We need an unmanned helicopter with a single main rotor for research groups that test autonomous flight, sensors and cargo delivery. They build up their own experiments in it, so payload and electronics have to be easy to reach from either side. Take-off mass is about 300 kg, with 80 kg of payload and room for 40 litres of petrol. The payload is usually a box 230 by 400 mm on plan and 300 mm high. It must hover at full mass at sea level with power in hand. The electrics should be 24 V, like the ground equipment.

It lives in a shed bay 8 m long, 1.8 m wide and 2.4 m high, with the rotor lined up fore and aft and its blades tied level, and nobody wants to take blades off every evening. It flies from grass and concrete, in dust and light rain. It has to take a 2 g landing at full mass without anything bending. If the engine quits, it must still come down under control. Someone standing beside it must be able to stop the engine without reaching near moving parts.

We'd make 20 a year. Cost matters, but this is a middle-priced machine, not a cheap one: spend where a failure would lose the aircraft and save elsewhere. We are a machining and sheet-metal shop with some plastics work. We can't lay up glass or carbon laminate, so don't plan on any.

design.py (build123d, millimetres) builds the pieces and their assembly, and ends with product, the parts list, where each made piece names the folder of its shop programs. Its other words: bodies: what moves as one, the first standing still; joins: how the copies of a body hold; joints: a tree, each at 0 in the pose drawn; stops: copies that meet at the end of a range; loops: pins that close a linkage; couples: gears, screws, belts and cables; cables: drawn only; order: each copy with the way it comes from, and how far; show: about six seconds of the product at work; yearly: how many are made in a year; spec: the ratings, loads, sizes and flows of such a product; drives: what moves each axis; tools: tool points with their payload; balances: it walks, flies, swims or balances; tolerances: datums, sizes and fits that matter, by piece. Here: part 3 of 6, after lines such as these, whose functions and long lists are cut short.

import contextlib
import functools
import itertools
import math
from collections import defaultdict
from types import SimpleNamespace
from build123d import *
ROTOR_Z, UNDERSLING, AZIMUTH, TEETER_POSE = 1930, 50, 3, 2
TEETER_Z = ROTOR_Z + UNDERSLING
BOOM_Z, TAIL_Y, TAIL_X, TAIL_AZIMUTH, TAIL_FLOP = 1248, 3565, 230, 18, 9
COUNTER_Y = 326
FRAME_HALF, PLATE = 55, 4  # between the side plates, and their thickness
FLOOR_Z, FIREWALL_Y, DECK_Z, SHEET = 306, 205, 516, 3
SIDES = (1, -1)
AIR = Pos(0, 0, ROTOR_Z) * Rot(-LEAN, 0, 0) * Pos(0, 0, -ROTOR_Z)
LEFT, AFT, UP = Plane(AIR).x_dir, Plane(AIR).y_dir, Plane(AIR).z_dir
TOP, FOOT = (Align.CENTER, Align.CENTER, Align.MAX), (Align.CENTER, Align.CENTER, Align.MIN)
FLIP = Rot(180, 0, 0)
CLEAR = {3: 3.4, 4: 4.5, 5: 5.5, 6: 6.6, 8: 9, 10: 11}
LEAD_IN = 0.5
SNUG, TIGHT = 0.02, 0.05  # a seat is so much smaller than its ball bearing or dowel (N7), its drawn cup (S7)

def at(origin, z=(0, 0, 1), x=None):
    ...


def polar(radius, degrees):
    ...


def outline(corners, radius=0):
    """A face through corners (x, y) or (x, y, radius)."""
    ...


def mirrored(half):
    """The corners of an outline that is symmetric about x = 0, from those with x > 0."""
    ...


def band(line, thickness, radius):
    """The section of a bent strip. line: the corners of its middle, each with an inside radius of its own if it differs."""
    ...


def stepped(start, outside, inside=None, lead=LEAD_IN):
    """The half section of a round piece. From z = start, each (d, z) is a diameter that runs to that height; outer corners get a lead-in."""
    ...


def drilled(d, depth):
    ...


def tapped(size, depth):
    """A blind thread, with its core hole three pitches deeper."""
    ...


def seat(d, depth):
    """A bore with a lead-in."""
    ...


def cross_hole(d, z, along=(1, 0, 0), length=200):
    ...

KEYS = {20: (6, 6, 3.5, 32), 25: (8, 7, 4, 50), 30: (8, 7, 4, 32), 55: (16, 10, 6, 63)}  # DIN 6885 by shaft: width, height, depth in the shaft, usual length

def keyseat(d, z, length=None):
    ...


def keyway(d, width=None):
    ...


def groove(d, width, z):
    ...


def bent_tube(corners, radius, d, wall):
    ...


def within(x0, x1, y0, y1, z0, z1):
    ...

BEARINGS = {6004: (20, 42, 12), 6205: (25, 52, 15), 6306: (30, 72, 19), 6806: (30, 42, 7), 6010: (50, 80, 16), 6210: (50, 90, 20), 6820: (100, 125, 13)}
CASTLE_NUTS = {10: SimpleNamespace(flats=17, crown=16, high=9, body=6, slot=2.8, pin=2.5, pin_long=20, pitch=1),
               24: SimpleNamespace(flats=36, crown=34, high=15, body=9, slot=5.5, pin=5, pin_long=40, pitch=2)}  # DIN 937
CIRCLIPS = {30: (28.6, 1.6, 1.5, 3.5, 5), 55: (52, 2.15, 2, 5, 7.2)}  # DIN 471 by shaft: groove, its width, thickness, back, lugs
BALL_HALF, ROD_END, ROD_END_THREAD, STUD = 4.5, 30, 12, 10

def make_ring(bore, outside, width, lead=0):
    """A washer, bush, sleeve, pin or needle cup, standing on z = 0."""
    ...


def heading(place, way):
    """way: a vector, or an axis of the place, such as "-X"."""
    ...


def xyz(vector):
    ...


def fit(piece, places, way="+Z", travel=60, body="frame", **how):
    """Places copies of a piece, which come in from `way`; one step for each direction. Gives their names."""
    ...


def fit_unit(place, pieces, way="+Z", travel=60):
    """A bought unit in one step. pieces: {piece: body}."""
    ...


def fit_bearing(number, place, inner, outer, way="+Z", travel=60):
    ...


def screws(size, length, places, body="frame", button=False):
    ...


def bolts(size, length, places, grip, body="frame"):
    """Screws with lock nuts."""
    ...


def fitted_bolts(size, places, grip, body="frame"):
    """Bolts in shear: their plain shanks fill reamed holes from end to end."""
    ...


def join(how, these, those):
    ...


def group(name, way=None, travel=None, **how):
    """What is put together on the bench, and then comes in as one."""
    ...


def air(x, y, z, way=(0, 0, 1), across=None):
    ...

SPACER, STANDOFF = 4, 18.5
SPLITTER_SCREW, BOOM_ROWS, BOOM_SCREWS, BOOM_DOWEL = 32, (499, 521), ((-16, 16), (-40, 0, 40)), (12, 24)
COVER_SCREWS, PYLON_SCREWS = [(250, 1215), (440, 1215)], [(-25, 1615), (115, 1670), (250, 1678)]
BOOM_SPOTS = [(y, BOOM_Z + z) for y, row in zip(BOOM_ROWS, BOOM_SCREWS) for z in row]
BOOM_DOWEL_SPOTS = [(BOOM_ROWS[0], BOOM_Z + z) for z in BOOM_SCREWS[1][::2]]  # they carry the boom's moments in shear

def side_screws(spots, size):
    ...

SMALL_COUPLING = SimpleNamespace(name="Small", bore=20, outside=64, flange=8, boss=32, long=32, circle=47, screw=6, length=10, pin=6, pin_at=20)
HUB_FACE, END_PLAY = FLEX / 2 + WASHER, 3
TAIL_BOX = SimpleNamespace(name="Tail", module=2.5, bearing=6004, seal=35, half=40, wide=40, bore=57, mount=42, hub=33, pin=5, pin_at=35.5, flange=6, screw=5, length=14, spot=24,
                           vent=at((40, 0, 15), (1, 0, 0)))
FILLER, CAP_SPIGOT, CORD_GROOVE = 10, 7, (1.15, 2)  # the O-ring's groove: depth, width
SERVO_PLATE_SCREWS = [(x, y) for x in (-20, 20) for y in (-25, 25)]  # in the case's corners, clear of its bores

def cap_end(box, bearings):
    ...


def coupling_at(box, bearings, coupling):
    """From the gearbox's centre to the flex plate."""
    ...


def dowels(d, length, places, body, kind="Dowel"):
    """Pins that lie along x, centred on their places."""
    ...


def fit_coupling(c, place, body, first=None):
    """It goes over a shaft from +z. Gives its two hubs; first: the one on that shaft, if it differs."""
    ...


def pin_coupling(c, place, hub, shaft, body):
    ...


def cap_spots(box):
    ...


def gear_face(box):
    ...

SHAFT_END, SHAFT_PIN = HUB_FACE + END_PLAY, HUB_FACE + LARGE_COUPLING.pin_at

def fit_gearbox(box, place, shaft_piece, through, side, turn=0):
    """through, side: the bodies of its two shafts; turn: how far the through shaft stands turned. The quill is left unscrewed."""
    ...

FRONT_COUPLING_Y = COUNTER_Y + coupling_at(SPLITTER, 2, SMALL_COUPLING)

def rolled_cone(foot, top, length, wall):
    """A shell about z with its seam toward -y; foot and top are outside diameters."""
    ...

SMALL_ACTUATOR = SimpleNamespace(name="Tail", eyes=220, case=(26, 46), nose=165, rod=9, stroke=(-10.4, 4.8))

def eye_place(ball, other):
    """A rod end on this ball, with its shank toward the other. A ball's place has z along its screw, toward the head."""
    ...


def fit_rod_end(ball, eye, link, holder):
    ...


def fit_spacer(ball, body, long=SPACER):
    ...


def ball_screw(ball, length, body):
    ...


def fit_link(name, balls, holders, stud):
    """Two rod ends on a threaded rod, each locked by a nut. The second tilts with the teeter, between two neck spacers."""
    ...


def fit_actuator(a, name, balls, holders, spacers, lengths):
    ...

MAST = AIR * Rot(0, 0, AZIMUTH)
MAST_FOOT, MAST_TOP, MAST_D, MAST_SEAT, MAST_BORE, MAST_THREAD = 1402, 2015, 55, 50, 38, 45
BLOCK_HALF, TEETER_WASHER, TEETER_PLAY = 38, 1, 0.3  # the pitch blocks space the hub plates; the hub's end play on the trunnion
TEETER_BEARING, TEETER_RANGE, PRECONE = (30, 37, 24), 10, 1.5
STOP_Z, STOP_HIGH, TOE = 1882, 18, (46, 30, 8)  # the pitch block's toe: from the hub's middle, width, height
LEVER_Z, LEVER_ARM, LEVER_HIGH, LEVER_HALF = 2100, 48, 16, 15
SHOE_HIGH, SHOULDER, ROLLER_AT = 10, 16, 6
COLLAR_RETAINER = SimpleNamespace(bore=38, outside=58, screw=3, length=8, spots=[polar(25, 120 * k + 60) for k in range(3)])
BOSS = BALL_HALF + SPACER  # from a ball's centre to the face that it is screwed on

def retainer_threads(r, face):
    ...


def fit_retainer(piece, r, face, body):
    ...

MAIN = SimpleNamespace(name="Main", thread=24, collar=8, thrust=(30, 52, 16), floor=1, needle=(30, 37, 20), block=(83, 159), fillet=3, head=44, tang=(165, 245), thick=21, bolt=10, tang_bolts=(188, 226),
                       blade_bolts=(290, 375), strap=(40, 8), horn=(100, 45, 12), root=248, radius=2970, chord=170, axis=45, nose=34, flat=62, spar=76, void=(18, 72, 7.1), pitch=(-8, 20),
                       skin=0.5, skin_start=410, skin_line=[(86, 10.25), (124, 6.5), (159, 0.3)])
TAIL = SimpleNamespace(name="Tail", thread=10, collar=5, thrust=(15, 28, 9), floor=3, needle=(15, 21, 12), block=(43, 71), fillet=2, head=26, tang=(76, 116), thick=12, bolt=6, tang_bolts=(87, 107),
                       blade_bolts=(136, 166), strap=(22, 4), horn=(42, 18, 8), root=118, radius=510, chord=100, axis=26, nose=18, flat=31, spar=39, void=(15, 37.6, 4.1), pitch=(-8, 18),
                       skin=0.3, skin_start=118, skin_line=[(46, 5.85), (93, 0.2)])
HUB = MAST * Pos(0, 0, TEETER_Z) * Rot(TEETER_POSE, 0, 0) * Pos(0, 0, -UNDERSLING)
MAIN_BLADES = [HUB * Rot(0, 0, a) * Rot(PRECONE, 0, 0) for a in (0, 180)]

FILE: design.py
HUB_PLATE, HUB_BOSS, HUB_BOLTS = 12, 52, [(y, z) for y in (96, 146) for z in (-28, 28)]
TIP, SKIN_BEND, GLUE, CUP_SEAL = 12, 40, 0.1, 2
CUP_SPACER = 32, 36, MAIN.block[1] - MAIN.block[0] - 2 * MAIN.needle[2] - CUP_SEAL - MAIN.fillet
PLUGS = {"Main": (40, 14, 170), "Tail": (18, 8, 65)}
NOSE_ROD, NOSE_ROD_AT, NOSE_ROD_OUT, NOSE_ROD_PIN = 10, 9.5, 14, 5  # it brings the main blade's centre of mass to the quarter chord
COUNTERWEIGHT = (12, 26), (20, 36)  # stem and bob: it works against the tail blade's pull toward flat pitch


def thrust_seat(r):
    return r.block[0] - r.floor


def spindle_shoulder(r):
    return thrust_seat(r) - r.thrust[2]


def nut_face(r):
    return spindle_shoulder(r) - r.collar


def spindle_end(r):
    return nut_face(r) - CASTLE_NUTS[r.thread].high - 2


def split_pin_at(r):
    nut = CASTLE_NUTS[r.thread]
    return nut_face(r) - nut.body - nut.pin / 2


BLOCK_NIPPLE = at((BLOCK_HALF, 0, thrust_seat(MAIN) - MAIN.thrust[2] / 2), (1, 0, 0))


def spindle(r):
    with BuildPart() as part:  # its inner end is threaded for the castle nut
        revolve(stepped(spindle_end(r), [(r.thread, spindle_shoulder(r)), (r.needle[0] - 0.02, r.block[1] + 0.1), (r.head, r.tang[1])]), Axis.Z)
        fillet(part.edges().filter_by_position(Axis.Z, r.block[1], r.block[1] + 0.2).sort_by(SortBy.LENGTH).filter_by(GeomType.CIRCLE)[0], r.fillet)
        with Locations(*[(s * (r.thick + r.head) / 2, 0, r.tang[0]) for s in SIDES]):
            Box(r.head, 2 * r.head, r.tang[1], align=FOOT, mode=Mode.SUBTRACT)
        for z in r.tang_bolts:
            cross_hole(r.bolt, z)
        cross_hole(CASTLE_NUTS[r.thread].pin, split_pin_at(r), (0, 1, 0) if r is MAIN else (1, 0, 0))
    return part.part


def collar_groove(r):
    depth, width = CORD_GROOVE
    return r.thrust[1] - 2 * depth, width, (r.collar - width) / 2


def thrust_collar(r):
    """The nut clamps it to the spindle's shoulder; its O-ring shuts the thrust bearing's room."""
    with BuildPart() as collar:
        add(make_ring(r.thread + 0.1, r.thrust[1] - 0.2, r.collar, 0.3))
        groove(*collar_groove(r))
    return collar.part


def strap(r):
    wide, thick = r.strap
    first, last = r.tang_bolts[0], r.blade_bolts[1]
    with BuildPart() as part:
        with BuildSketch():
            with Locations((0, (first + last) / 2)):
                SlotCenterToCenter(last - first, wide - 0.4, rotation=90)
            with Locations(*[(0, y) for y in r.tang_bolts + r.blade_bolts]):
                Circle(r.bolt / 2, mode=Mode.SUBTRACT)
        extrude(amount=thick / 2, both=True)
    return part.part


def horn(r):
    (arm, ball, thick), half, base = r.horn, r.strap[0] / 2, r.thick / 2 + r.strap[1]
    near, far = r.tang[0] + 3, r.tang_bolts[1] + 0.8 * half
    with BuildPart() as part:
        with BuildSketch(Plane.XY.offset(base)):
            add(outline([(half, near, 0.4 * half), (half, far, 0.6 * half), (-half, far, half), (-arm - 9, near + 0.3 * half, half), (-arm - 9, BOSS, 0), (9 - arm, BOSS, 0), (9 - arm + (arm - 42) / 5, near, 0.6 * half)]))
            with Locations(*[(0, y) for y in r.tang_bolts]):
                Circle(r.bolt / 2, mode=Mode.SUBTRACT)
        extrude(amount=thick)
        with Locations((-arm, BOSS + 11, base)):
            Box(18, 22, ball + 8 - base, align=FOOT)
        with Locations(at((-arm, BOSS, ball), (0, -1, 0))):
            tapped(6, 14)
    return part.part


def blade_section(r, upper):
    """An elliptical nose, then the given corners (chord, height) above and below."""
    with BuildSketch() as section:
        with Locations((r.nose - r.axis, 0)):
            Ellipse(r.nose, r.thick / 2)
            Rectangle(r.nose, r.thick, align=(Align.MAX, Align.CENTER), mode=Mode.INTERSECT)
        corners = [(c - r.axis, *rest) for c, *rest in [(r.nose, r.thick / 2), *upper]]
        add(outline([*corners, *[(x, -z, *rest) for x, z, *rest in corners[::-1]]]))
    return section.sketch


def spar_void(r):
    front, rear, half = r.void
    return outline([(front - r.axis, -half, half - 0.1), (rear - r.axis, -half, 1), (rear - r.axis, half, 1), (front - r.axis, half, half - 0.1)])


def skin_line(r):
    return [(c - r.axis, z) for c, z in ((r.flat + 0.3, r.skin_line[0][1]), *r.skin_line, (r.chord, r.skin_line[-1][1]))]


def skin_length(r):
    return r.radius - TIP - r.skin_start


def whole_section(r):
    return blade_section(r, [*[(c, z + r.skin / 2, SKIN_BEND) for c, z in r.skin_line[:-1]], (r.skin_line[-1][0], 0.55, SKIN_BEND), (r.chord, 0.55)])


def spar_section(r):
    ledge = r.thick / 2 - r.skin - GLUE
    with BuildSketch() as section:
        add(blade_section(r, [(r.flat, r.thick / 2), (r.flat, ledge), (r.spar, ledge)]))
        add(spar_void(r), mode=Mode.SUBTRACT)
        if r is MAIN:
            with Locations((NOSE_ROD_AT - r.axis, 0)):
                Circle(NOSE_ROD / 2 + GLUE, mode=Mode.SUBTRACT)
    return section.sketch


def core_section(r):
    """Rigid structural foam fills the blade from the spar to where the skins are bonded to each other."""
    *bends, (end, _) = [(c - r.axis, z - r.skin / 2 - GLUE / 2) for c, z in r.skin_line]
    (last, high), edge = bends[-1], 0.5
    upper = [(r.spar + GLUE / 2 - r.axis, bends[0][1]), *[(*bend, SKIN_BEND) for bend in bends], (end - (end - last) * edge / high, edge)]
    return outline([*upper, *[(x, -z, *rest) for x, z, *rest in upper[::-1]]])


def spar(r):
    with BuildPart() as part:
        extrude(Plane.XZ.offset(-r.root) * spar_section(r), amount=r.radius - TIP - r.root, dir=(0, 1, 0))
        with Locations(*[(0, y, r.thick) for y in r.blade_bolts]):
            drilled(r.bolt, 2 * r.thick)
    return part.part


def core(r):
    with BuildPart() as part:
        extrude(Plane.XZ.offset(-r.skin_start) * core_section(r), amount=skin_length(r), dir=(0, 1, 0))
    return part.part


def skin(r):
    with BuildPart() as part:
        with BuildSketch(Plane.XZ):
            add(band(skin_line(r), r.skin, SKIN_BEND))
        extrude(amount=skin_length(r) / 2, both=True)
    return part.part


def root_plug(r):
    wide, high, long = PLUGS[r.name]
    with BuildPart() as plug:
        with Locations((r.void[1] - r.axis - 1.2 - wide / 2, r.root + long / 2, 0)):
            Box(wide, long, high)
        with Locations(*[(0, y, high) for y in r.blade_bolts]):
            drilled(r.bolt, 2 * high)
    return plug.part


def tip_plug(r):
    wide, high, _ = PLUGS[r.name]
    with BuildPart() as plug:
        extrude(Plane.XZ * whole_section(r), amount=TIP, dir=(0, 1, 0))
        with Locations((r.void[1] - r.axis - 1.2 - wide / 2, -TIP, 0)):
            Box(wide, 2 * TIP, high)
    return plug.part


def make_main_spindle():
    return spindle(MAIN)


def make_main_strap():
    return strap(MAIN)


def make_main_horn():
    return horn(MAIN)


def make_main_spar():
    return spar(MAIN)


def make_main_root_plug():
    return root_plug(MAIN)


def make_main_tip():
    return tip_plug(MAIN)


def make_blade_skin():
    return skin(MAIN)


def make_main_core():
    return core(MAIN)


def make_main_thrust_collar():
    return thrust_collar(MAIN)


def make_nose_rod():
    with BuildPart() as rod:
        revolve(stepped(MAIN.root - NOSE_ROD_OUT, [(NOSE_ROD, MAIN.radius - TIP - 1)], lead=0), Axis.Z)
        cross_hole(NOSE_ROD_PIN, MAIN.root - NOSE_ROD_PIN / 2)  # its pin bears on the spar's root
    return rod.part


def make_root_fairing():
    front, rear = MAIN.spar + GLUE - MAIN.axis, MAIN.chord - MAIN.axis
    with BuildPart() as fairing:
        extrude(Plane.XZ * whole_section(MAIN), amount=100, dir=(0, -1, 0))
        with BuildSketch():
            add(outline([(front, 0), (front, -100), (front + 4, -100), (rear, -4), (rear, 0)]))
        extrude(amount=MAIN.thick, both=True, mode=Mode.INTERSECT)
    return fairing.part


def make_tail_spindle():
    return spindle(TAIL)


def make_tail_strap():
    return strap(TAIL)


def make_tail_horn():
    return horn(TAIL)


def make_tail_blade():
    return spar(TAIL)


def make_tail_root_plug():
    return root_plug(TAIL)


def make_tail_tip():
    return tip_plug(TAIL)


def make_tail_skin():
    return skin(TAIL)


def make_tail_core():
    return core(TAIL)


def make_tail_thrust_collar():
    return thrust_collar(TAIL)


def make_grease_cup():
    """It keeps the grease round the tail's thrust bearing."""
    bore, outside, _ = TAIL.thrust
    with BuildPart() as cup:
        revolve(stepped(nut_face(TAIL), [(outside + 3, thrust_seat(TAIL) + 1.8), (outside - 1.5, TAIL.block[0])], [(outside, thrust_seat(TAIL)), (bore + 0.2, TAIL.block[0])], 0.3), Axis.Z)
    return cup.part


def make_counterweight():
    with BuildPart() as weight:
        revolve(stepped(0, list(COUNTERWEIGHT), [(TAIL.bolt + 0.1, COUNTERWEIGHT[1][1])], 0), Axis.Z)
    return weight.part


def make_pitch_block():
    near, far = nut_face(MAIN), MAIN.block[1]
    with BuildPart() as block:
        with BuildSketch(Plane.XY.offset(near)):
            RectangleRounded(2 * BLOCK_HALF, 2 * BLOCK_HALF, 3)
        extrude(amount=far - near)
        with BuildSketch(Plane.XY.offset(near)), Locations((TOE[2] / 2 - BLOCK_HALF, 0)):  # the toe that meets the teeter stop
            RectangleRounded(TOE[2], TOE[1], 2)
        extrude(amount=TOE[0] - near)
        with Locations((0, 0, far)):
            seat(MAIN.needle[1] - TIGHT, far - near)
        with Locations(Pos(0, 0, near) * FLIP):
            seat(MAIN.thrust[1], thrust_seat(MAIN) - near)
        with Locations(*[(z, 0, y) for y, z in HUB_BOLTS]):
            cross_hole(8, 0, (0, 1, 0))
        with Locations(BLOCK_NIPPLE):
            drilled(6, BLOCK_HALF)
    return block.part


def make_teeter_stop():
    """A bronze cone, on which the toes lie flat at the ends of the teeter."""
    slope = math.radians(TEETER_RANGE - PRECONE)
    reach = (TOE[0] - UNDERSLING * math.sin(math.radians(PRECONE))) / math.cos(slope)
    with BuildPart() as stop:
        with BuildSketch(Plane.XZ):
            add(outline([(MAST_D / 2, STOP_Z + LEAD_IN), (MAST_D / 2 + LEAD_IN, STOP_Z), *[(reach - (TEETER_Z - z) * math.tan(slope), z) for z in (STOP_Z, STOP_Z + STOP_HIGH - 3)],
                         (reach - (TEETER_Z - STOP_Z - STOP_HIGH + 3) * math.tan(slope), STOP_Z + STOP_HIGH), (MAST_D / 2, STOP_Z + STOP_HIGH)]))
        revolve(axis=Axis.Z)
    return stop.part


def make_cup_spacer():
    return make_ring(*CUP_SPACER)


def coned(y, z):
    return tuple(Vector(y, z).rotate(Axis.Z, PRECONE))[:2]


def make_hub_plate():
    end, middle = MAIN.block[1], sum(MAIN.block) / 2
    with BuildPart() as plate:
        with BuildSketch():
            add(outline([*mirrored([(30, -12, 30), (*coned(66, -BLOCK_HALF), 20), (*coned(end, -BLOCK_HALF), 8), (*coned(end, BLOCK_HALF), 8), (*coned(72, BLOCK_HALF), 40), (16, UNDERSLING + HUB_BOSS / 2 + 1, 22)])]))
            with Locations(*mirrored([coned(y, z) for y, z in HUB_BOLTS])):
                Circle(8 / 2, mode=Mode.SUBTRACT)
            with Locations(*mirrored([coned(middle, 0), (54, 12)])):
                Circle(13, mode=Mode.SUBTRACT)
        extrude(amount=HUB_PLATE)
        with Locations((0, UNDERSLING)):
            Cylinder(HUB_BOSS / 2, TEETER_BEARING[2], align=FOOT)
            with Locations((0, 0, TEETER_BEARING[2]), FLIP):
                seat(TEETER_BEARING[1] - TIGHT, TEETER_BEARING[2])
    return plate.part


def fit_spindle(r, blade, housing, hub, body):
    span, nut = blade * at((0, 0, 0), (0, 1, 0), (0, 0, 1)), CASTLE_NUTS[r.thread]
    (near, far), long = r.block, r.needle[2]
    cups = fit(f"{r.name} needle bearing", span * Pos(0, 0, near), travel=far - near + 5, body=hub)
    if r is MAIN:
        fit("Cup spacer", span * Pos(0, 0, near + long), body=hub)
        fit("Grease nipple", span * BLOCK_NIPPLE, travel=8, body=hub)
    join("press", cups + fit(f"{r.name} sealed bearing", span * Pos(0, 0, far - r.fillet - long - CUP_SEAL), body=hub), housing)
    with group(f"{body} thrust bearing", heading(span, "-Z" if r is MAIN else "+X"), 60):
        fit(f"{r.name} thrust collar", span * Pos(0, 0, nut_face(r)), body=body)
        fit(f"O-ring {r.thrust[1] - 3}", span * Pos(0, 0, nut_face(r) + r.collar / 2), travel=8, body=body)
        fit_unit(span * Pos(0, 0, spindle_shoulder(r)), {f"{r.name} thrust washer": body, f"{r.name} thrust race": hub})
        if r is TAIL:
            fit("Grease cup", span, body=hub)
    axle = fit(f"{r.name} spindle", span, travel=far, body=body)
    # The nut is torqued against the spindle's shoulder, which leaves the bearing 0.1 of end float, and is locked by its split pin
    across = span * Rot(0, 0, 90 * (r is MAIN))
    fit(f"Castle nut M{r.thread}", across * Pos(0, 0, nut_face(r)) * FLIP, body=body, path=[xyz(heading(span, "-Z") * (nut_face(r) - spindle_end(r) + 0.5)), xyz(heading(span, "+X") * 60)])
    join("stake", fit(f"Split pin {nut.pin}x{nut.pin_long}", across * at((-nut.crown / 2, 0, split_pin_at(r)), (-1, 0, 0), (0, 1, 0)), travel=nut.pin_long + 2, body=body), axle)


def fit_blade(r, blade, body):
    (_, _, horn_thick), grip = r.horn, r.thick + 2 * r.strap[1]
    fit(f"{r.name} strap", blade * Pos(0, 0, (r.strap[1] - grip) / 2), "-Z", body=body)
    with group(body, heading(blade, "+Z"), 60):
        part = fit("Main spar" if r is MAIN else "Tail blade", blade, body=body)
        join("glue", fit(f"{r.name} root plug", blade, "-Y", PLUGS[r.name][2] + 10, body), part)
        foam = fit(f"{r.name} core", blade, "+X", body=body)
        middle = blade * Pos(0, r.skin_start + skin_length(r) / 2, 0)
        skins = fit("Blade skin" if r is MAIN else "Tail skin", [middle, middle * FLIP], body=body)
        join("glue", foam + skins, part)
        join("glue", skins, foam)
        join("glue", *skins)  # along the trailing edge
        if r is MAIN:
            nose = blade * at((NOSE_ROD_AT - r.axis, 0, 0), (0, 1, 0), (1, 0, 0))
            rod = fit("Nose rod", nose, travel=r.radius, body=body)
            join("glue", rod, part)
            join("press", dowels(NOSE_ROD_PIN, 18, [nose * Pos(0, 0, r.root - NOSE_ROD_PIN / 2) * Rot(0, 0, 180)], body, "Spring"), rod)
            join("glue", fit("Root fairing", blade * Pos(0, r.skin_start - GLUE, 0), "+X", 120, body), part)
        join("glue", fit(f"{r.name} tip", blade * Pos(0, r.radius - TIP, 0), "+Y", body=body), part)
    fit(f"{r.name} strap", blade * Pos(0, 0, (grip - r.strap[1]) / 2), body=body)
    fit(f"{r.name} horn", blade, body=body)
    if r is TAIL:
        fit("Counterweight", blade * Pos(0, r.tang_bolts[0], -grip / 2) * FLIP, body=body)
    for y, more in zip(r.tang_bolts, (COUNTERWEIGHT[1][1] * (r is TAIL), 0)):
        fitted_bolts(r.bolt, [blade * Pos(0, y, grip / 2 + horn_thick)], grip + horn_thick + more, body)
    fitted_bolts(r.bolt, [blade * Pos(0, y, grip / 2) for y in r.blade_bolts], grip, body)


def horn_ball(r, blade):
    return blade * at((-r.horn[0], 0, r.horn[1]), (0, -1, 0))


def fit_main_rotor():
    for k in range(2):
        plate = HUB * Rot(0, 0, 180 * k) * at((BLOCK_HALF, 0, 0), (1, 0, 0), (0, 1, 0))
        fit("Teeter washer", plate * Pos(0, UNDERSLING, -TEETER_WASHER), body="hub")
        with group(f"hub plate {k + 1}", heading(plate, "+Z"), 150):
            part = fit("Hub plate", plate, body="hub")
            join("press", fit("Teeter bearing", plate * Pos(0, UNDERSLING, 0), body="hub"), part)
    for k, blade in enumerate(MAIN_BLADES):
        with group(f"pitch block {k + 1}", heading(blade, "+Y"), 140):
            fit_spindle(MAIN, blade, fit("Pitch block", blade * at((0, 0, 0), (0, 1, 0), (0, 0, 1)), body="hub"), "hub", f"blade {k + 1}")
        fitted_bolts(8, [blade * at((-BLOCK_HALF - HUB_PLATE, y, z), (-1, 0, 0)) for y, z in HUB_BOLTS], 2 * (BLOCK_HALF + HUB_PLATE), "hub")
    for k, blade in enumerate(MAIN_BLADES):
        fit_blade(MAIN, blade, f"blade {k + 1}")
        top = MAST * Rot(0, 0, 180 * k) * at((-LEVER_ARM, 0, LEVER_Z), (0, -1, 0))
        fit_link(f"pitch link {k + 1}", [top, horn_ball(MAIN, blade)], ["lever", f"blade {k + 1}"], 95)


# ---------------------------------------------------------------- Boom

BOOM_Y, BOOM_LONG, BOOM_ROOT_D, BOOM_END_D, BOOM_WALL, BOND = 540, 2950, 190, 98, 1.2, 0.3
BOOM = air(0, BOOM_Y, BOOM_Z, (0, 1, 0), (0, 0, -1))  # x points down, y to the right
SPIGOT, FORMER, FORMERS, SUPPORT_D = 30, 10, (780, 1560, 2340), 52
BOOM_SCREW_SPOTS = [(SPIGOT / 2, 22.5 + 45 * k) for k in range(8)] + [(BOOM_LONG - z, 45 + 90 * k) for z in (8, 22) for k in range(4)]
BOOM_GROMMET, BOOM_PLUGS, BOOM_CABLE_X = (2640, -65), [(2470, 115), (2720, 115)], 72
ROOT_BLOCK, ROOT_BLOCK_D, ROOT_BORE = 54, 156, 56
REAR_COUPLING_Y = TAIL_Y - coupling_at(TAIL_BOX, 2, SMALL_COUPLING)
TAIL_RING, RING_WEB = TAIL_Y - TAIL_BOX.half - TAIL_BOX.flange - BOOM_Y - BOOM_LONG, 6
GUARD_D, GUARD_WALL, GUARD_BEND, STRUT, STRUT_BEND, STRUT_Y = 16, 1.5, 56, (20, 4), 5, (3504, 3388)


def boom_radius(z):
    return (BOOM_ROOT_D + (BOOM_END_D - BOOM_ROOT_D) * z / BOOM_LONG) / 2


def radial(radius, angle, z):
    return at((*polar(radius, angle), z), (*polar(1, angle), 0))


def under_boom(y):
    return 0, y, BOOM_Z - boom_radius(y - BOOM_Y) - GUARD_D / 2 - 0.2


GUARD_LINE = [under_boom(2855), under_boom(2915), (0, 3629, 604), (0, 3692, 750), (0, 3590, 885)]
STRUT_FOOT = Vector(GUARD_LINE[1]) + (Vector(GUARD_LINE[2]) - GUARD_LINE[1]) * (STRUT_Y[1] - GUARD_LINE[1][1]) / (GUARD_LINE[2][1] - GUARD_LINE[1][1])
STRUT_WAY = STRUT_FOOT - Vector(0, STRUT_Y[0], BOOM_Z)
STRUT_LINE = [(-12, BOOM_END_D / 2 + STRUT[1] / 2), (45, BOOM_END_D / 2 + STRUT[1] / 2), (STRUT_WAY.length - 30, (GUARD_D + STRUT[1]) / 2), (STRUT_WAY.length + 12, (GUARD_D + STRUT[1]) / 2)]


def make_boom():
    with BuildPart() as boom:
        add(rolled_cone(BOOM_ROOT_D, BOOM_END_D, BOOM_LONG, BOOM_WALL))
        with Locations(*[radial(boom_radius(z) + 1, a, z) for z, a in [*BOOM_SCREW_SPOTS, (FORMERS[2], 0)]]):
            drilled(CLEAR[5], 5)
        with Locations(*[radial(boom_radius(z) + 1, a, z) for z, a in [BOOM_GROMMET, *BOOM_PLUGS]]):
            drilled(12, 5)
    return boom.part


def make_hole_plug():
    with BuildPart() as plug:
        revolve(stepped(-2, [(13.4, 0), (12, BOOM_WALL + 0.4), (20, BOOM_WALL + 2.4)]), Axis.Z)
    return plug.part


def make_root_ring():
    spigot = round(2 * (boom_radius(SPIGOT) - BOOM_WALL - BOND), 1)
    with BuildPart() as ring:
        revolve(stepped(-ROOT_BLOCK, [(ROOT_BLOCK_D, -6), (BOOM_ROOT_D, 0), (spigot, SPIGOT)], [(ROOT_BORE, 0), (spigot - 15, SPIGOT)]), Axis.Z)
        with Locations(*[(0, s * (FRAME_HALF + 30), -6) for s in SIDES]):
            Box(BOOM_ROOT_D, 60, ROOT_BLOCK, align=TOP, mode=Mode.SUBTRACT)
        with Locations(*[at((BOOM_Z - z, s * FRAME_HALF, y - BOOM_Y), (0, s, 0)) for s in SIDES for y, z in BOOM_SPOTS]):
            tapped(8, 18)
        with Locations(*[at((BOOM_Z - z, s * FRAME_HALF, y - BOOM_Y), (0, s, 0)) for s in SIDES for y, z in BOOM_DOWEL_SPOTS]):
            drilled(BOOM_DOWEL[0] - SNUG, BOOM_DOWEL[1] - PLATE)
            with Locations((0, 0, PLATE - BOOM_DOWEL[1])):  # the drill's point
                Cone(0, BOOM_DOWEL[0] / 2 - 0.12, 0.3 * (BOOM_DOWEL[0] - 0.24), align=TOP, mode=Mode.SUBTRACT)
        with Locations(*[radial(spigot / 2 + 1, a, z) for z, a in BOOM_SCREW_SPOTS[:8]]):
            drilled(5, 12)
        with Locations((0, -BOOM_CABLE_X, 0)):
            drilled(12, 6)
    return ring.part


def make_tail_ring():
    spigot = BOOM_END_D - 2 * (BOOM_WALL + BOND)
    with BuildPart() as ring:
        revolve(stepped(-SPIGOT, [(spigot, 0), (BOOM_END_D, TAIL_RING)], [(78, TAIL_RING - RING_WEB), (BEARINGS[TAIL_BOX.bearing][1] + 10.1, TAIL_RING)]), Axis.Z)
        with Locations(*[(x, y, TAIL_RING) for x, y in cap_spots(TAIL_BOX)]):
            drilled(CLEAR[TAIL_BOX.screw], RING_WEB)
        with Locations(*[radial(BOOM_END_D / 2 + 1, a, z - BOOM_LONG) for z, a in BOOM_SCREW_SPOTS[8:]], *[radial(BOOM_END_D / 2 + 1, a, STRUT_Y[0] - BOOM_Y - BOOM_LONG) for a in (90, 270)]):
            drilled(5, 14)
        cross_hole(10, REAR_COUPLING_Y + HUB_FACE + SMALL_COUPLING.pin_at - BOOM_Y - BOOM_LONG)  # the way to the coupling's pin
    return ring.part


def former(k):
    outside = round(boom_radius(FORMERS[k] + FORMER / 2) - BOOM_WALL - 0.6 * BOND, 2)
    with BuildPart() as disc:
        with BuildSketch():
            Circle(outside)
            Circle(SUPPORT_D / 2 + 0.05, mode=Mode.SUBTRACT)
            with PolarLocations((outside + SUPPORT_D / 2) / 2, 6, 30):
                Circle((outside - SUPPORT_D / 2) / 2 - 8, mode=Mode.SUBTRACT)
        extrude(amount=FORMER / 2, both=True)
        if k == 2:  # for the guard
            with Locations(radial(outside + 1, 0, 0)):
                tapped(5, 16)
    return disc.part


def make_front_former():
    return former(0)


def make_middle_former():
    return former(1)


def make_rear_former():
    return former(2)


TAIL_SHAFT = FRONT_COUPLING_Y + SHAFT_END - BOOM_Y, REAR_COUPLING_Y - SHAFT_END - BOOM_Y


def make_tail_shaft():
    with BuildPart() as shaft:
        revolve(stepped(TAIL_SHAFT[0], [(20, TAIL_SHAFT[1])], [(16, TAIL_SHAFT[1])], 0), Axis.Z)
        cross_hole(SMALL_COUPLING.pin, TAIL_SHAFT[0] + SMALL_COUPLING.pin_at - END_PLAY, (0, 1, 0))
        cross_hole(SMALL_COUPLING.pin, TAIL_SHAFT[1] - SMALL_COUPLING.pin_at + END_PLAY)
    return shaft.part


def make_guard():
    with BuildPart() as guard:
        add(bent_tube(GUARD_LINE, GUARD_BEND, GUARD_D, GUARD_WALL))
        with Locations(under_boom(BOOM_Y + FORMERS[2])):
            cross_hole(CLEAR[5], 0, (0, 0, 1), GUARD_D + 2)
        with Locations(STRUT_FOOT):
            cross_hole(CLEAR[5], 0)
    return guard.part


def make_guard_strut():
    with BuildPart() as strut:
        with BuildSketch(Plane.XZ):
            add(band(STRUT_LINE, STRUT[1], STRUT_BEND))
        extrude(amount=STRUT[0] / 2, both=True)
        with Locations((0, 0, BOOM_END_D), (STRUT_WAY.length, 0, BOOM_END_D)):
            drilled(CLEAR[5], BOOM_END_D)
    return strut.part


# ---------------------------------------------------------------- Tail rotor's hub and pitch control

TAIL_CASE = air(0, TAIL_Y, BOOM_Z, (1, 0, 0), (0, 0, 1))
TAIL_MAST = TAIL_CASE * Rot(0, 0, -TAIL_AZIMUTH) * at((0, 0, TAIL_X), (0, 0, -1), (0, 1, 0))
TAIL_HUB = TAIL_MAST * Rot(TAIL_FLOP, 0, 0)
TAIL_BLADES = [TAIL_HUB * Rot(0, 0, a) for a in (0, 180)]
YOKE_HALF, YOKE_HIGH, YOKE_WINDOW, TAIL_TEETER = 22, 28, 16.5, 10
BUMPER = SimpleNamespace(wide=42, long=40, back=34, pin=6, pin_at=26)  # heights from the teeter bolt
SLIDER_Z, SLIDER_ARM, SLIDER_BEARING, COLLAR, TEETER_BOLT = 92, 14, 112, 11, 2 * YOKE_HALF + 1
COLLAR_X, CRANK_Z = TAIL_X - SLIDER_BEARING - COLLAR / 2, BOOM_Z - 53
SLEEVE_GROOVE = *CIRCLIPS[30][:2], SLIDER_Z - SLIDER_ARM / 2 - CIRCLIPS[30][1]

SLEEVE_KEYWAY = KEYS[20][0] + 0.06  # DIN 6885 sliding fit, D10
SLIDER_SPACER = SLIDER_BEARING - SLIDER_Z - SLIDER_ARM / 2
CRANK_ARMS, CRANK_THICK, SERVO_PLATE, SERVO_BEAM = (52, 43), SHOULDER - 1.1, 6, 12  # the servo plate's thickness under the gearbox, and beside it
PIVOT = (COLLAR_X - 3.5, TAIL_Y - CRANK_ARMS[0])
SERVO_PLATE_Z = BOOM_Z - TAIL_BOX.wide
CRANK_TURN = -math.degrees(math.asin((COLLAR_X - PIVOT[0]) / CRANK_ARMS[0]))
BELLCRANK = air(PIVOT[0], TAIL_Y - CRANK_ARMS[0] * math.cos(math.radians(CRANK_TURN)), CRANK_Z, across=(*polar(1, CRANK_TURN), 0))
TAIL_TIP_BALL = BELLCRANK * Pos(-CRANK_ARMS[1], 0, 6 + BOSS)
TAIL_FOOT_Z = SERVO_PLATE_Z - SERVO_PLATE + SERVO_BEAM + BOSS
TAIL_FOOT = (AIR.inverse() * TAIL_TIP_BALL).position
TAIL_FOOT = TAIL_FOOT.X, TAIL_FOOT.Y - math.sqrt(SMALL_ACTUATOR.eyes ** 2 - (TAIL_FOOT_Z - TAIL_FOOT.Z) ** 2)


def make_tail_output_shaft():
    box = TAIL_BOX
    with BuildPart() as shaft:
        revolve(stepped(-box.mount - 12, [(20, -gear_face(box)), (25, box.mount), (20, cap_end(box, 1) + 1), (19.96, TAIL_X + 10)]), Axis.Z)
        keyseat(20, TAIL_X - 106)
        cross_hole(box.pin, -box.pin_at)
        cross_hole(BUMPER.pin, TAIL_X - BUMPER.pin_at)
        cross_hole(8 - SNUG, TAIL_X, (0, 1, 0))
    return shaft.part


def make_tail_bumper():
    """A block pinned to the shaft, on whose two slopes the yoke lies flat at the ends of the teeter."""
    slope, half = math.radians(TAIL_TEETER), BUMPER.long / 2
    ridge = YOKE_HIGH / 2 / math.cos(slope)
    with BuildPart() as bumper:
        with BuildSketch(Plane.YZ):
            add(outline([(0, ridge), *mirrored([(half, ridge + half * math.tan(slope), 1), (half, BUMPER.back, 1)])]))
        extrude(amount=BUMPER.wide / 2, both=True)
        with Locations((0, 0, BUMPER.back)):
            drilled(20, BUMPER.back)
        cross_hole(BUMPER.pin, BUMPER.pin_at, (0, 1, 0))
    return bumper.part


def make_tail_yoke():
    near, far = TAIL.block
    with BuildPart() as yoke:
        with BuildSketch():
            add(outline(mirrored([(14, -far, 2), (YOKE_HALF, -near - 4, 6), (YOKE_HALF, near + 4, 6), (14, far, 2)])))
            add(outline(mirrored([(YOKE_WINDOW, -near, 3.2), (YOKE_WINDOW, -7, 3.2), (10.1, -7, 1), (10.1, 7, 1), (YOKE_WINDOW, 7, 3.2), (YOKE_WINDOW, near, 3.2)])), mode=Mode.SUBTRACT)
        extrude(amount=YOKE_HIGH / 2, both=True)
        cross_hole(TAIL.needle[1] - TIGHT, 0, (0, 1, 0))
        cross_hole(10, 0)
    return yoke.part


def make_slider_sleeve():
    end = SLIDER_BEARING + COLLAR
    with BuildPart() as sleeve:
        revolve(stepped(SLEEVE_GROOVE[2] - 3, [(30.01, SLIDER_BEARING + BEARINGS[6806][2]), (33.5, end)], [(20, end)]), Axis.Z)
        groove(*SLEEVE_GROOVE)
        keyway(20, SLEEVE_KEYWAY)
    return sleeve.part


def make_slider_spacer():
    return make_ring(30.2, 33, SLIDER_SPACER)


def make_slider_arm():
    arm = TAIL.horn[0]
    half = [(-arm - 8, 24, 3), (-arm - 8, BOSS, 1), (-27, BOSS, 5), (-22, -21, 18), (arm + 8 - 30, -24, 30)]
    with BuildPart() as part:
        with BuildSketch():
            add(outline([*half, *[(-x, -y, r) for x, y, r in half]]))
        extrude(amount=SLIDER_ARM / 2, both=True)
        with Locations((0, 0, SLIDER_ARM / 2), Pos(0, 0, -SLIDER_ARM / 2) * FLIP):
            seat(30 - SNUG, SLIDER_ARM)
        with Locations(*[at((-s * arm, s * BOSS, 0), (0, -s, 0)) for s in SIDES]):
            drilled(6, 24 - BOSS)
    return part.part


def make_slider_collar():
    reach, (_, outside, width) = BOOM_Z - CRANK_Z - BOSS, BEARINGS[6806]
    with BuildPart() as collar:
        with BuildSketch() as plan:
            Circle(COLLAR_RETAINER.outside / 2)
            Rectangle(reach, 14, align=(Align.MIN, Align.CENTER))
            fillet(plan.vertices().filter_by_position(Axis.X, 20, COLLAR_RETAINER.outside / 2 - 0.1), 7)
        extrude(amount=COLLAR / 2, both=True)
        with Locations((0, 0, COLLAR / 2)):
            seat(outside - SNUG, width)
            drilled(outside - 4, COLLAR)
        retainer_threads(COLLAR_RETAINER, Pos(0, 0, COLLAR / 2))
        with Locations(at((reach, 0, 0), (1, 0, 0))):
            tapped(6, 14)
    return collar.part


def make_bellcrank():
    long, short = CRANK_ARMS[0] - ROD_END, CRANK_ARMS[1]
    with BuildPart() as crank:
        with BuildSketch(Plane.XY.offset(6)):
            add(outline([(7, long, 1), (-7, long, 1), (-10, 9, 6), (-short - 9, 9, 8), (-short - 9, -9, 8), (10, -10, 9)]))
        extrude(amount=-CRANK_THICK)
        with Locations((0, 0, 6)):
            drilled(8.03, CRANK_THICK)
            with Locations((-short, 0)):
                drilled(6, CRANK_THICK)
        with Locations(at((0, long, 0), (0, 1, 0))):
            tapped(6, 12)
    return crank.part


def make_servo_plate():
    """A beam that runs round the actuator, nearly in the plane of its thrust."""
    pivot, (x, y) = (AIR.inverse() * BELLCRANK).position - Vector(0, TAIL_Y), (TAIL_FOOT[0], TAIL_FOOT[1] - TAIL_Y)
    inner, outer, step = x + 37, x + 65, TAIL_BOX.half + TAIL_BOX.flange + 2
    with BuildPart() as plate:
        with BuildSketch(Plane.XY.offset(-SERVO_PLATE)):
            add(outline([(-30, 35), (-30, -35), (step, -35, 3), (step + 6, -30), (x + 15, -30), (x + 15, -100), (inner, -130), (inner, y + 18), (x - 12, y + 18), (x - 12, y - 14), (outer, y - 14, 30),
                         (outer, -60), (pivot.X - 6, -32), (80, 5, 20), (35, 35)], 7))
            with Locations(*SERVO_PLATE_SCREWS):
                Circle(CLEAR[6] / 2, mode=Mode.SUBTRACT)
            with Locations((pivot.X, pivot.Y), (x, y)):
                Circle(6 / 2, mode=Mode.SUBTRACT)
        extrude(amount=SERVO_BEAM)
        Box(2 * step, 100, SERVO_BEAM, align=FOOT, mode=Mode.SUBTRACT)
    return plate.part


def fit_boom():
    with group("boom", AFT, 60):
        boom = fit("Boom", BOOM)
        for k, piece in reversed(list(enumerate(("Front former", "Middle former", "Rear former")))):
            place = BOOM * Pos(0, 0, FORMERS[k])
            with group(piece.lower(), -AFT, FORMERS[k] + 30):
                disc = fit(piece, place)
                inner, outer = fit_unit(place * Pos(0, 0, -8), {"Shaft support ring": "tail shaft", "Shaft support": "frame"})
                join("glue", outer, disc)
                join("press", inner, "Tail shaft-1")  # its rubber sleeve grips the shaft, which draws out aft
            join("glue", disc, boom)
        ring = fit("Root ring", BOOM, "-Z")
        join("glue", ring, boom)
        screws(5, 10, [BOOM * radial(boom_radius(z - 5) + 0.2, a, z) for z, a in BOOM_SCREW_SPOTS[:8]], button=True)
    join("press", fit("Boom dowel", [air(s * (FRAME_HALF + PLATE + 1 - BOOM_DOWEL[1]), y, z, (s, 0, 0)) for s in SIDES for y, z in BOOM_DOWEL_SPOTS], travel=30), ring)
    side_screws(BOOM_SPOTS, 8)


def fit_tail(front, front_hub):
    with group("tail drive", AFT, BOOM_LONG + 150):
        shaft, stub, quill = fit_gearbox(TAIL_BOX, TAIL_CASE, "Tail output shaft", "tail mast", "tail shaft", -TAIL_AZIMUTH)
        fit("Tail ring", BOOM * Pos(0, 0, BOOM_LONG), "-Z", 80)
        screws(TAIL_BOX.screw, 20, [quill * Pos(x, y, TAIL_BOX.half + TAIL_BOX.flange + RING_WEB) for x, y in cap_spots(TAIL_BOX)])
        rear = quill * Pos(0, 0, TAIL_Y - REAR_COUPLING_Y)
        near, far = fit_coupling(SMALL_COUPLING, rear, "tail shaft")
        pin_coupling(SMALL_COUPLING, rear * FLIP, near, stub, "tail shaft")
        tube = fit("Tail shaft", BOOM, "-Z", body="tail shaft")[0]
        pin_coupling(SMALL_COUPLING, rear, far, tube, "tail shaft")
    pin_coupling(SMALL_COUPLING, front, front_hub, tube, "tail shaft")
    screws(5, 8, [BOOM * radial(boom_radius(z - 5) + 0.2, a, z) for z, a in BOOM_SCREW_SPOTS[8:]], button=True)
    guard = fit("Guard", AIR, -UP)
    join("press", fit("Guard plug", [AIR * at(GUARD_LINE[a], Vector(GUARD_LINE[a]) - GUARD_LINE[b]) for a, b in ((0, 1), (4, 3))], travel=12), guard)
    screws(5, 30, [BOOM * radial(boom_radius(FORMERS[2] - 5) + GUARD_D + 0.25, 0, FORMERS[2])], button=True)
    struts = [air(0, STRUT_Y[0], BOOM_Z, (s, 0, 0), STRUT_WAY) for s in SIDES]
    fit("Guard strut", struts)
    screws(5, 12, [p * Pos(0, 0, BOOM_END_D / 2 + STRUT[1]) for p in struts], button=True)
    bolts(5, 35, [struts[1] * Pos(STRUT_WAY.length, 0, GUARD_D / 2 + STRUT[1])], GUARD_D + 2 * STRUT[1])

    fit("Key 6x6x32", TAIL_CASE * Rot(0, 0, -TAIL_AZIMUTH) * Pos(0, 0, TAIL_X - 106), "+X", body="tail mast")
    collar = air(COLLAR_X, TAIL_Y, BOOM_Z, (1, 0, 0), (0, 0, -1))
    with group("slider", LEFT, 160):
        sleeve = fit("Slider sleeve", TAIL_MAST * Rot(0, 0, 90), body="slider")
        with group("collar", LEFT, 50):
            part = fit("Slider collar", collar, body="collar")
            join("press", fit_bearing(6806, collar * Pos(0, 0, COLLAR / 2 - BEARINGS[6806][2]), "slider", "collar"), sleeve + part)
            fit_retainer("Collar retainer", COLLAR_RETAINER, collar * Pos(0, 0, COLLAR / 2), "collar")
        fit("Slider spacer", TAIL_MAST * Pos(0, 0, SLIDER_BEARING - SLIDER_SPACER), "-Z", body="slider")
        join("press", fit("Slider arm", TAIL_MAST * Pos(0, 0, SLIDER_Z), "-Z", body="slider"), sleeve)
        join("snap", fit("Circlip 30", TAIL_MAST * Pos(0, 0, SLIDER_Z - SLIDER_ARM / 2) * FLIP, travel=8, body="slider"), sleeve)
    bumper = fit("Tail bumper", TAIL_MAST, "-Z", body="tail mast")
    join("press", dowels(BUMPER.pin, BUMPER.long, [TAIL_MAST * Pos(0, 0, BUMPER.pin_at) * Rot(0, 0, 90)], "tail mast", "Spring") * 2, [*bumper, shaft])
    with group("tail rotor", heading(TAIL_HUB, "-Z"), 80):
        yoke = fit("Tail yoke", TAIL_HUB, body="tail hub")
        join("press", fit("Plain bush", [b * at((YOKE_HALF - 10, 0, 0), (1, 0, 0)) for b in TAIL_BLADES], body="tail hub"), yoke)
        for k, blade in enumerate(TAIL_BLADES):
            fit_spindle(TAIL, blade, yoke, "tail hub", f"tail blade {k + 1}")
            fit_blade(TAIL, blade, f"tail blade {k + 1}")
    join("press", fit("Teeter bolt", TAIL_MAST * at((TEETER_BOLT / 2, 0, 0), (1, 0, 0)), body="tail mast"), shaft)
    fit("Lock nut M6", TAIL_MAST * at((-TEETER_BOLT / 2, 0, 0), (-1, 0, 0)), travel=14, body="tail mast")
    for k, blade in enumerate(TAIL_BLADES):
        inner = TAIL_MAST * Rot(0, 0, 180 * k) * at((-TAIL.horn[0], 0, SLIDER_Z), (0, -1, 0))
        fit_link(f"tail link {k + 1}", [inner, horn_ball(TAIL, blade)], ["slider", f"tail blade {k + 1}"], 35)

    fit("Servo plate", air(0, TAIL_Y, SERVO_PLATE_Z, across=(1, 0, 0)), "-Z")
    screws(6, 12, [air(x, TAIL_Y + y, SERVO_PLATE_Z - SERVO_PLATE, (0, 0, -1)) for x, y in SERVO_PLATE_SCREWS])
    ball = air(COLLAR_X, TAIL_Y, CRANK_Z, (0, 0, -1))
    fit_spacer(ball, "collar")
    fit("Pivot washer", BELLCRANK * Pos(0, 0, 6), "-Z")
    with group("bellcrank", -UP, 40):
        fit("Bellcrank", BELLCRANK, body="bellcrank")
        fit("Stud M6x20", BELLCRANK * at((0, CRANK_ARMS[0] - ROD_END + STUD, 0), (0, 1, 0)), body="bellcrank")
        fit_rod_end(ball, eye_place(ball, BELLCRANK), "bellcrank", "collar")
    fit("Pivot screw", BELLCRANK * Pos(0, 0, 7 - SHOULDER) * FLIP, travel=30)
    ball_screw(ball, 25, "collar")
    fit_actuator(SMALL_ACTUATOR, "tail actuator", [air(*TAIL_FOOT, TAIL_FOOT_Z), TAIL_TIP_BALL], ["frame", "bellcrank"], [SPACER] * 2, [25, 25])
    return ball


# ---------------------------------------------------------------- Skins

POD_CENTRE = (-650, 940)  # y, z where the pod is widest
POD_HALF = 372
POD_WALL, PYLON_WALL, POD_BLEND, GLUE_LINE = 5, 3, 12, 0.1
POD_TOP = 1590
POD_OUTLINE = [(-1455, 738, 1.9), (-1365, 940, 1.85), (-1228, 1141, 1.85), (-1008, 1334, 1.9), (-691, 1501, 1.95), (-288, 1572, 2.05), (46, 1555, 2.25), (238, 1420, 2.5),
               (275, 1010, 2.65), (234, 625, 2.65), (36, 450, 2.7), (-340, 334, 2.95), (-860, 314, 3.0), (-1233, 395, 2.6), (-1409, 561, 2.1)]  # y, z, fullness
PYLON_HALF, PYLON_TOP = 69, 1722
PYLON_OUTLINE = [(-62, 1800, -5, 1770), (-128, 1716, -68, 1692), (-192, 1640, -122, 1606), (-268, 1566, -176, 1528), (-300, 1490, -190, 1480), (-160, 1420, -130, 1455), (60, 1420, 40, 1455),
                 (150, 1470, 100, 1490), (158, 1540, 112, 1556), (205, 1596, 180, 1626), (290, 1622, 284, 1652), (372, 1634, 356, 1662), (406, 1678, 376, 1688), (406, 1750, 376, 1742),
                 (340, 1820, 325, 1785), (100, 1835, 100, 1800)]  # y, z on the centre line, and where the flat side begins
TUB_HALF, TUB_FRONT, TUB_EDGE = 165, -545, 24
DRAFT = 3
HATCH = [(-290, 1443), (-502, 1414), (-712, 1338), (-891, 1215), (-1034, 1073), (-1129, 918), (-1169, 777), (-1150, 664), (-1075, 582), (-960, 542), (-800, 530),
         (-620, 539), (-440, 575), (-322, 650), (-280, 790), (-256, 996), (-230, 1211), (-211, 1329), (-226, 1402)]
HATCH_LAP, HATCH_GAP, HATCH_WALL, HATCH_SEAL = 22, 1, 2.5, 12
SCREEN = [(-310, 1456), (-410, 1443), (-640, 1385), (-845, 1285), (-990, 1178), (-1120, 1037), (-1212, 897), (-1278, 770), (-1326, 710), (-1372, 682), (-1425, 676)]  # the front panel's edge: y, z
SCREEN_BEAD, SCREEN_PROUD = 16, 1


@functools.cache
def closed_curve(points):
    return Edge.make_spline([Vector(p) for p in points], periodic=True, parameters=list(range(len(points) + 1)))


@functools.cache
def curve_point(points, u):
    return Vector(closed_curve(points).geom_adaptor().Value(u % 1 * len(points)))


def pod_point(u, t):
    y, z, n = curve_point(tuple(POD_OUTLINE), u)
    s = (1 - max(t, 0) ** n) ** (0.8 / n) * (1 - t * POD_HALF * math.tan(math.radians(DRAFT)) / 700)
    return Vector(POD_HALF * t, POD_CENTRE[0] + (y - POD_CENTRE[0]) * s, POD_CENTRE[1] + (z - POD_CENTRE[1]) * s)


def pylon_point(u, t):
    rim, side = (curve_point(tuple((0, *row[k:k + 2]) for row in PYLON_OUTLINE), u) for k in (0, 2))
    return rim + (side - rim) * (0.88 * (1 - math.sqrt(1 - max(t, 0) ** 2)) + 0.12 * t) + Vector(PYLON_HALF * t, 0, 0)


def skin_section(point, half, t, lift):
    """The outline at one distance from the centre plane, lifted off the skin along its normal."""
    points = []
    for k in range(64):
        u, v = k / 64, t
        for _ in range(4):
            p = point(u, v)
            normal = (point(u, v + 1e-6) - p).cross(point(u + 1e-4, v) - p).normalized()
            p += normal * lift * math.copysign(1, normal.X)
            v += (t * (half + lift) - p.X) / half
        points.append(Vector(t * (half + lift), p.Y, p.Z))
    return Wire([Edge.make_spline(points, periodic=True, parameters=list(range(65)))])


@functools.cache
def pod_body(lift=0):
    return Solid.make_loft([skin_section(pod_point, POD_HALF, math.sin(math.radians(90 - 2 - 91 * (1 - k / 19) ** 1.15)), lift) for k in range(20)])


@functools.cache
def pylon_body(lift=0):
    body = Solid.make_loft([skin_section(pylon_point, PYLON_HALF, math.sin(math.radians(-16 + 101 * k / 11)), lift) for k in range(12)])
    return body.fillet(30 + lift, body.faces().sort_by(Axis.X)[-1].edges())


def tub_body(lift=0):
    with BuildPart() as tub:
        with BuildSketch(Plane.YZ.offset(-20)):
            with Locations(((TUB_FRONT + FIREWALL_Y + 100) / 2, 560)):
                RectangleRounded(FIREWALL_Y + 100 - TUB_FRONT + 2 * lift, 660 + 2 * lift, 45 + lift)
        extrude(amount=TUB_HALF + 20 + lift, taper=DRAFT)
        fillet(tub.faces().sort_by(Axis.X)[-1].edges(), TUB_EDGE + lift)
    return tub.part


def hatch_outline(inset=0):
    curve = closed_curve(tuple(HATCH))
    spots = [curve.position_at(k / 48) + curve.tangent_at(k / 48).rotate(Axis.Z, 90) * inset for k in range(48)]
    return Face(Wire([Edge.make_spline(spots, periodic=True)]))


def screen_seam(lift):
    edge, steps = Edge.make_spline([Vector(p) for p in SCREEN]), 60
    with BuildPart() as seam:
        for k in range(steps + 1):
            with BuildSketch(across_skin(edge, k / (steps + 0.1), lift + SCREEN_PROUD * (1 if 0 < k < steps else -0.5))):
                add(outline([(0, 0), (-2 * SCREEN_PROUD, SCREEN_BEAD), (-2 * SCREEN_PROUD, -SCREEN_BEAD)]))
        loft()
    return seam.part


@functools.cache
def pod_form(lift):
    """Pod, seam, tub and the pylon's foot as one body."""
    seam = screen_seam(lift)
    with BuildPart() as form:
        add(pod_body(lift))
        add(tub_body(lift))
        add(pylon_body(lift))
        add(within(-8, 400, -1600, FIREWALL_Y + 12, FLOOR_Z - 20, POD_TOP + 15), mode=Mode.INTERSECT)
        creases = [e for e in form.faces().filter_by(GeomType.BSPLINE).sort_by(SortBy.AREA)[-1].edges() if e.center().X > 0 and e.bounding_box().max.X < TUB_HALF + 5 and e.center().Y < FIREWALL_Y]
        fillet(creases, POD_BLEND - lift)
        add(seam)
    return form.part


# ---------------------------------------------------------------- Hatches, nose, firewall and covers

HATCH_LIFT = HATCH_GAP + HATCH_WALL
PYLON_SPACER = 6.75  # the pylon's halves come off for the belt and the upper bearings
PYLON_HOLES = [at((FRAME_HALF + PLATE + PYLON_SPACER + PYLON_WALL, y, z), (1, 0, 0)) for y, z in PYLON_SCREWS]
HINGES = [((-205, 1205), (-250, 1205)), ((-255, 785), (-319, 785))]  # y, z of the rod end on the pod, and of the lug on the hatch
LUG_REACH, LUG_DROP = 57, 25.6
LUG_BED = {"left": (1.1, 0.35), "right": (0.5, 0.35)}  # glue between the lugs' flat pads and the curved hatch
LUG_SCREW = Pos(-LUG_REACH - 5, BOSS + 9, -LUG_DROP) * FLIP
LOCK, LOCK_TOWARD, LOCK_DEEP, CAM, CAM_THICK = (-1110, 831), (-1152, 838), 10.9, 46, 2
NOSE_TOP, NOSE_WALL, NOSE_FLANGE, NOSE_SCREWS = 665, 2.5, (30, 3), [(-1406, 645), (-1386, 595), (-1369, 548)]  # the flange's width and thickness; y, z of its screws
NOSE = [(-1335, 104, 478), (-1420, 105, 478), (-1500, 102, 492), (-1580, 93, 526), (-1645, 76, 570), (-1690, 50, 615), (-1710, 20, 648)]  # y, half width, underside
NOSE_INSERT, GNSS_Y, NOSE_CABLE, BEACON = 7, -1615, (-1430, 615), (-770, 322)
WALL_GROMMETS, STOP_BUTTON, WALL_SHEET = [(110, 560), (110, 900), (BOOM_CABLE_X + 6, BOOM_Z), (-110, 400), (-110, 900)], (-60, 1090), 2  # the button is on the pod's left side, away from the belts
COVER_WALL = 2.5
COVER = [(FIREWALL_Y + WALL_SHEET + 0.2, 118, 1112, 1398, 3), (330, 110, 1126, 1374, 2.7), (440, 101, 1143, 1353, 2.25), (BOOM_Y - 6.2, BOOM_ROOT_D / 2, BOOM_Z - BOOM_ROOT_D / 2, BOOM_Z + BOOM_ROOT_D / 2, 2)]  # y, half width, low, high, fullness


def on_skin(y, z, lift, side=1):
    """The point of the pod's side at y, z, lifted along its normal, and that normal."""
    u, t = min(((k / 40, j / 10) for k in range(40) for j in range(1, 10)), key=lambda q: math.hypot(pod_point(*q).Y - y, pod_point(*q).Z - z))
    for _ in range(12):
        p = pod_point(u, t)
        a, b = (pod_point(u + 1e-5, t) - p) / 1e-5, (pod_point(u, t + 1e-6) - p) / 1e-6
        normal = a.cross(b)
        u, t = u + ((y - p.Y) * b.Z - (z - p.Z) * b.Y) / normal.X, min(t + (a.Y * (z - p.Z) - a.Z * (y - p.Y)) / normal.X, 0.999)
    normal = normal.normalized() * math.copysign(1, normal.X)
    return [Vector(side * v.X, v.Y, v.Z) for v in (p + normal * lift, normal)]


def across_skin(line, t, lift):
    """The plane square to a line (y, z) on the pod's side; its x points out of the skin."""
    (spot, normal), (ahead, _) = (on_skin(*tuple(line @ (t + on))[:2], lift) for on in (0, 1e-4))
    return Plane(spot, x_dir=normal, z_dir=ahead - spot - normal * (ahead - spot).dot(normal))


def skin_holes(spots, d, lift=0):
    with Locations(*[at(*on_skin(*spot, lift + 2)) for spot in spots]):
        drilled(d, 10)


@functools.cache
def pod_half():
    outside, room = pod_form(0), pod_form(-POD_WALL)
    with BuildPart() as pod:
        add(outside & within(0.8 * GLUE_LINE, 400, -1500, FIREWALL_Y - GLUE_LINE, FLOOR_Z + GLUE_LINE, POD_TOP - GLUE_LINE))
        add(room, mode=Mode.SUBTRACT)
        with BuildSketch(Plane.YZ.offset(200)):
            add(hatch_outline(HATCH_LAP))
        extrude(amount=200, mode=Mode.SUBTRACT)
        skin_holes([pin for pin, _ in HINGES], CLEAR[6])
        skin_holes(NOSE_SCREWS, NOSE_INSERT)
    return pod.part


def make_pod_left():
    with BuildPart() as pod:
        add(pod_half())
        skin_holes([NOSE_CABLE], 10)
        skin_holes([STOP_BUTTON], 22.5)
    return pod.part


def make_pod_right():
    with BuildPart() as pod:
        add(pod_half())
        skin_holes([BEACON], 10)
        mirror(about=Plane.YZ, mode=Mode.REPLACE)
    return pod.part


@functools.cache
def make_pylon_left():
    outside, room = pylon_body(0), pylon_body(-PYLON_WALL)
    with BuildPart() as cowl:
        add(outside & within(GLUE_LINE, 100, -400, 500, POD_TOP + GLUE_LINE, PYLON_TOP))
        add(room, mode=Mode.SUBTRACT)
        with Locations((0, COUNTER_Y, POD_TOP + 70)):
            drilled(38, 70)
        with Locations(*PYLON_HOLES):
            drilled(CLEAR[4], PYLON_WALL + 1)
    return cowl.part


def make_pylon_spacer():
    return make_ring(CLEAR[4], 12, PYLON_SPACER)


def make_pylon_right():
    return mirror(make_pylon_left(), Plane.YZ)


@functools.cache
def hatch_blank():
    outside, inside = pod_body(HATCH_LIFT), pod_body(HATCH_GAP)
    with BuildPart() as hatch:
        with BuildSketch(Plane.YZ.offset(200)):
            add(hatch_outline())
        extrude(amount=200)
        add(outside, mode=Mode.INTERSECT)
        add(inside, mode=Mode.SUBTRACT)
        skin_holes([LOCK], 16.2, HATCH_LIFT)
    return hatch.part


def lug_screws(side):
    return [AIR.inverse() * hinge_places(k, side)[1] * LUG_SCREW for k in range(2)]


def hatch(side):
    blank = hatch_blank() if side > 0 else mirror(hatch_blank(), Plane.YZ)
    with BuildPart() as part:
        add(blank)
        with Locations(*[p * Pos(0, 0, HATCH_WALL + 2) for p in lug_screws(side)]):
            drilled(CLEAR[5], 8)
    return part.part


def make_hatch_left():
    return hatch(1)


def make_hatch_right():
    return hatch(-1)


@functools.cache
def make_hatch_seal():
    """Foam tape round the hatch's rim, as the shut hatch squeezes it; its ends butt at the bottom"""
    rim, steps = hatch_outline(HATCH_LAP / 2).outer_wire(), 150
    with BuildPart() as seal:
        for k in range(steps + 1):
            with BuildSketch(across_skin(rim, (0.55 + k / (steps + 0.05)) % 1, HATCH_GAP / 2)):
                Rectangle(HATCH_GAP + 0.2, HATCH_SEAL)
        loft(ruled=True)
    return seal.part


def make_hinge_lug():
    """Its origin is the hinge's ball; its pad lies on the hatch."""
    with BuildPart() as lug:
        with BuildSketch(Plane.XZ.offset(-BOSS)):
            add(outline([(-LUG_REACH - 28, -LUG_DROP, 0), (-LUG_REACH + 26, -LUG_DROP, 0), (-16, -9, 12), (9, -9, 8), (9, 9, 8), (-24, 9, 30), (-LUG_REACH - 28, 3 - LUG_DROP, 0)]))
        extrude(amount=-18)
        with Locations(at((0, BOSS, 0), (0, -1, 0))):
            drilled(6, 18)
        with Locations(LUG_SCREW):
            tapped(5, 8.5)
    return lug.part


def make_lock_barrel():
    with BuildPart() as barrel:
        revolve(stepped(0.2 - LOCK_DEEP, [(16, 0), (24, 3)], [(11.06, 3)]), Axis.Z)
    return barrel.part


def make_lock_plug():
    with BuildPart() as plug:
        revolve(stepped(-LOCK_DEEP, [(11, 3)], lead=0), Axis.Z)
        with Locations((0, 0, 3)):
            Box(2, 7.5, 8, mode=Mode.SUBTRACT)
        with Locations((0, 0, -LOCK_DEEP)):
            Box(7, 7, CAM_THICK - 0.2, align=TOP)
        with Locations(Pos(0, 0, -LOCK_DEEP - CAM_THICK) * FLIP):
            drilled(4, 7)
    return plug.part


def make_lock_nut():
    with BuildPart() as nut:
        with BuildSketch():
            RegularPolygon(10, 6, major_radius=False)
            Circle(8, mode=Mode.SUBTRACT)
        extrude(amount=3)
    return nut.part
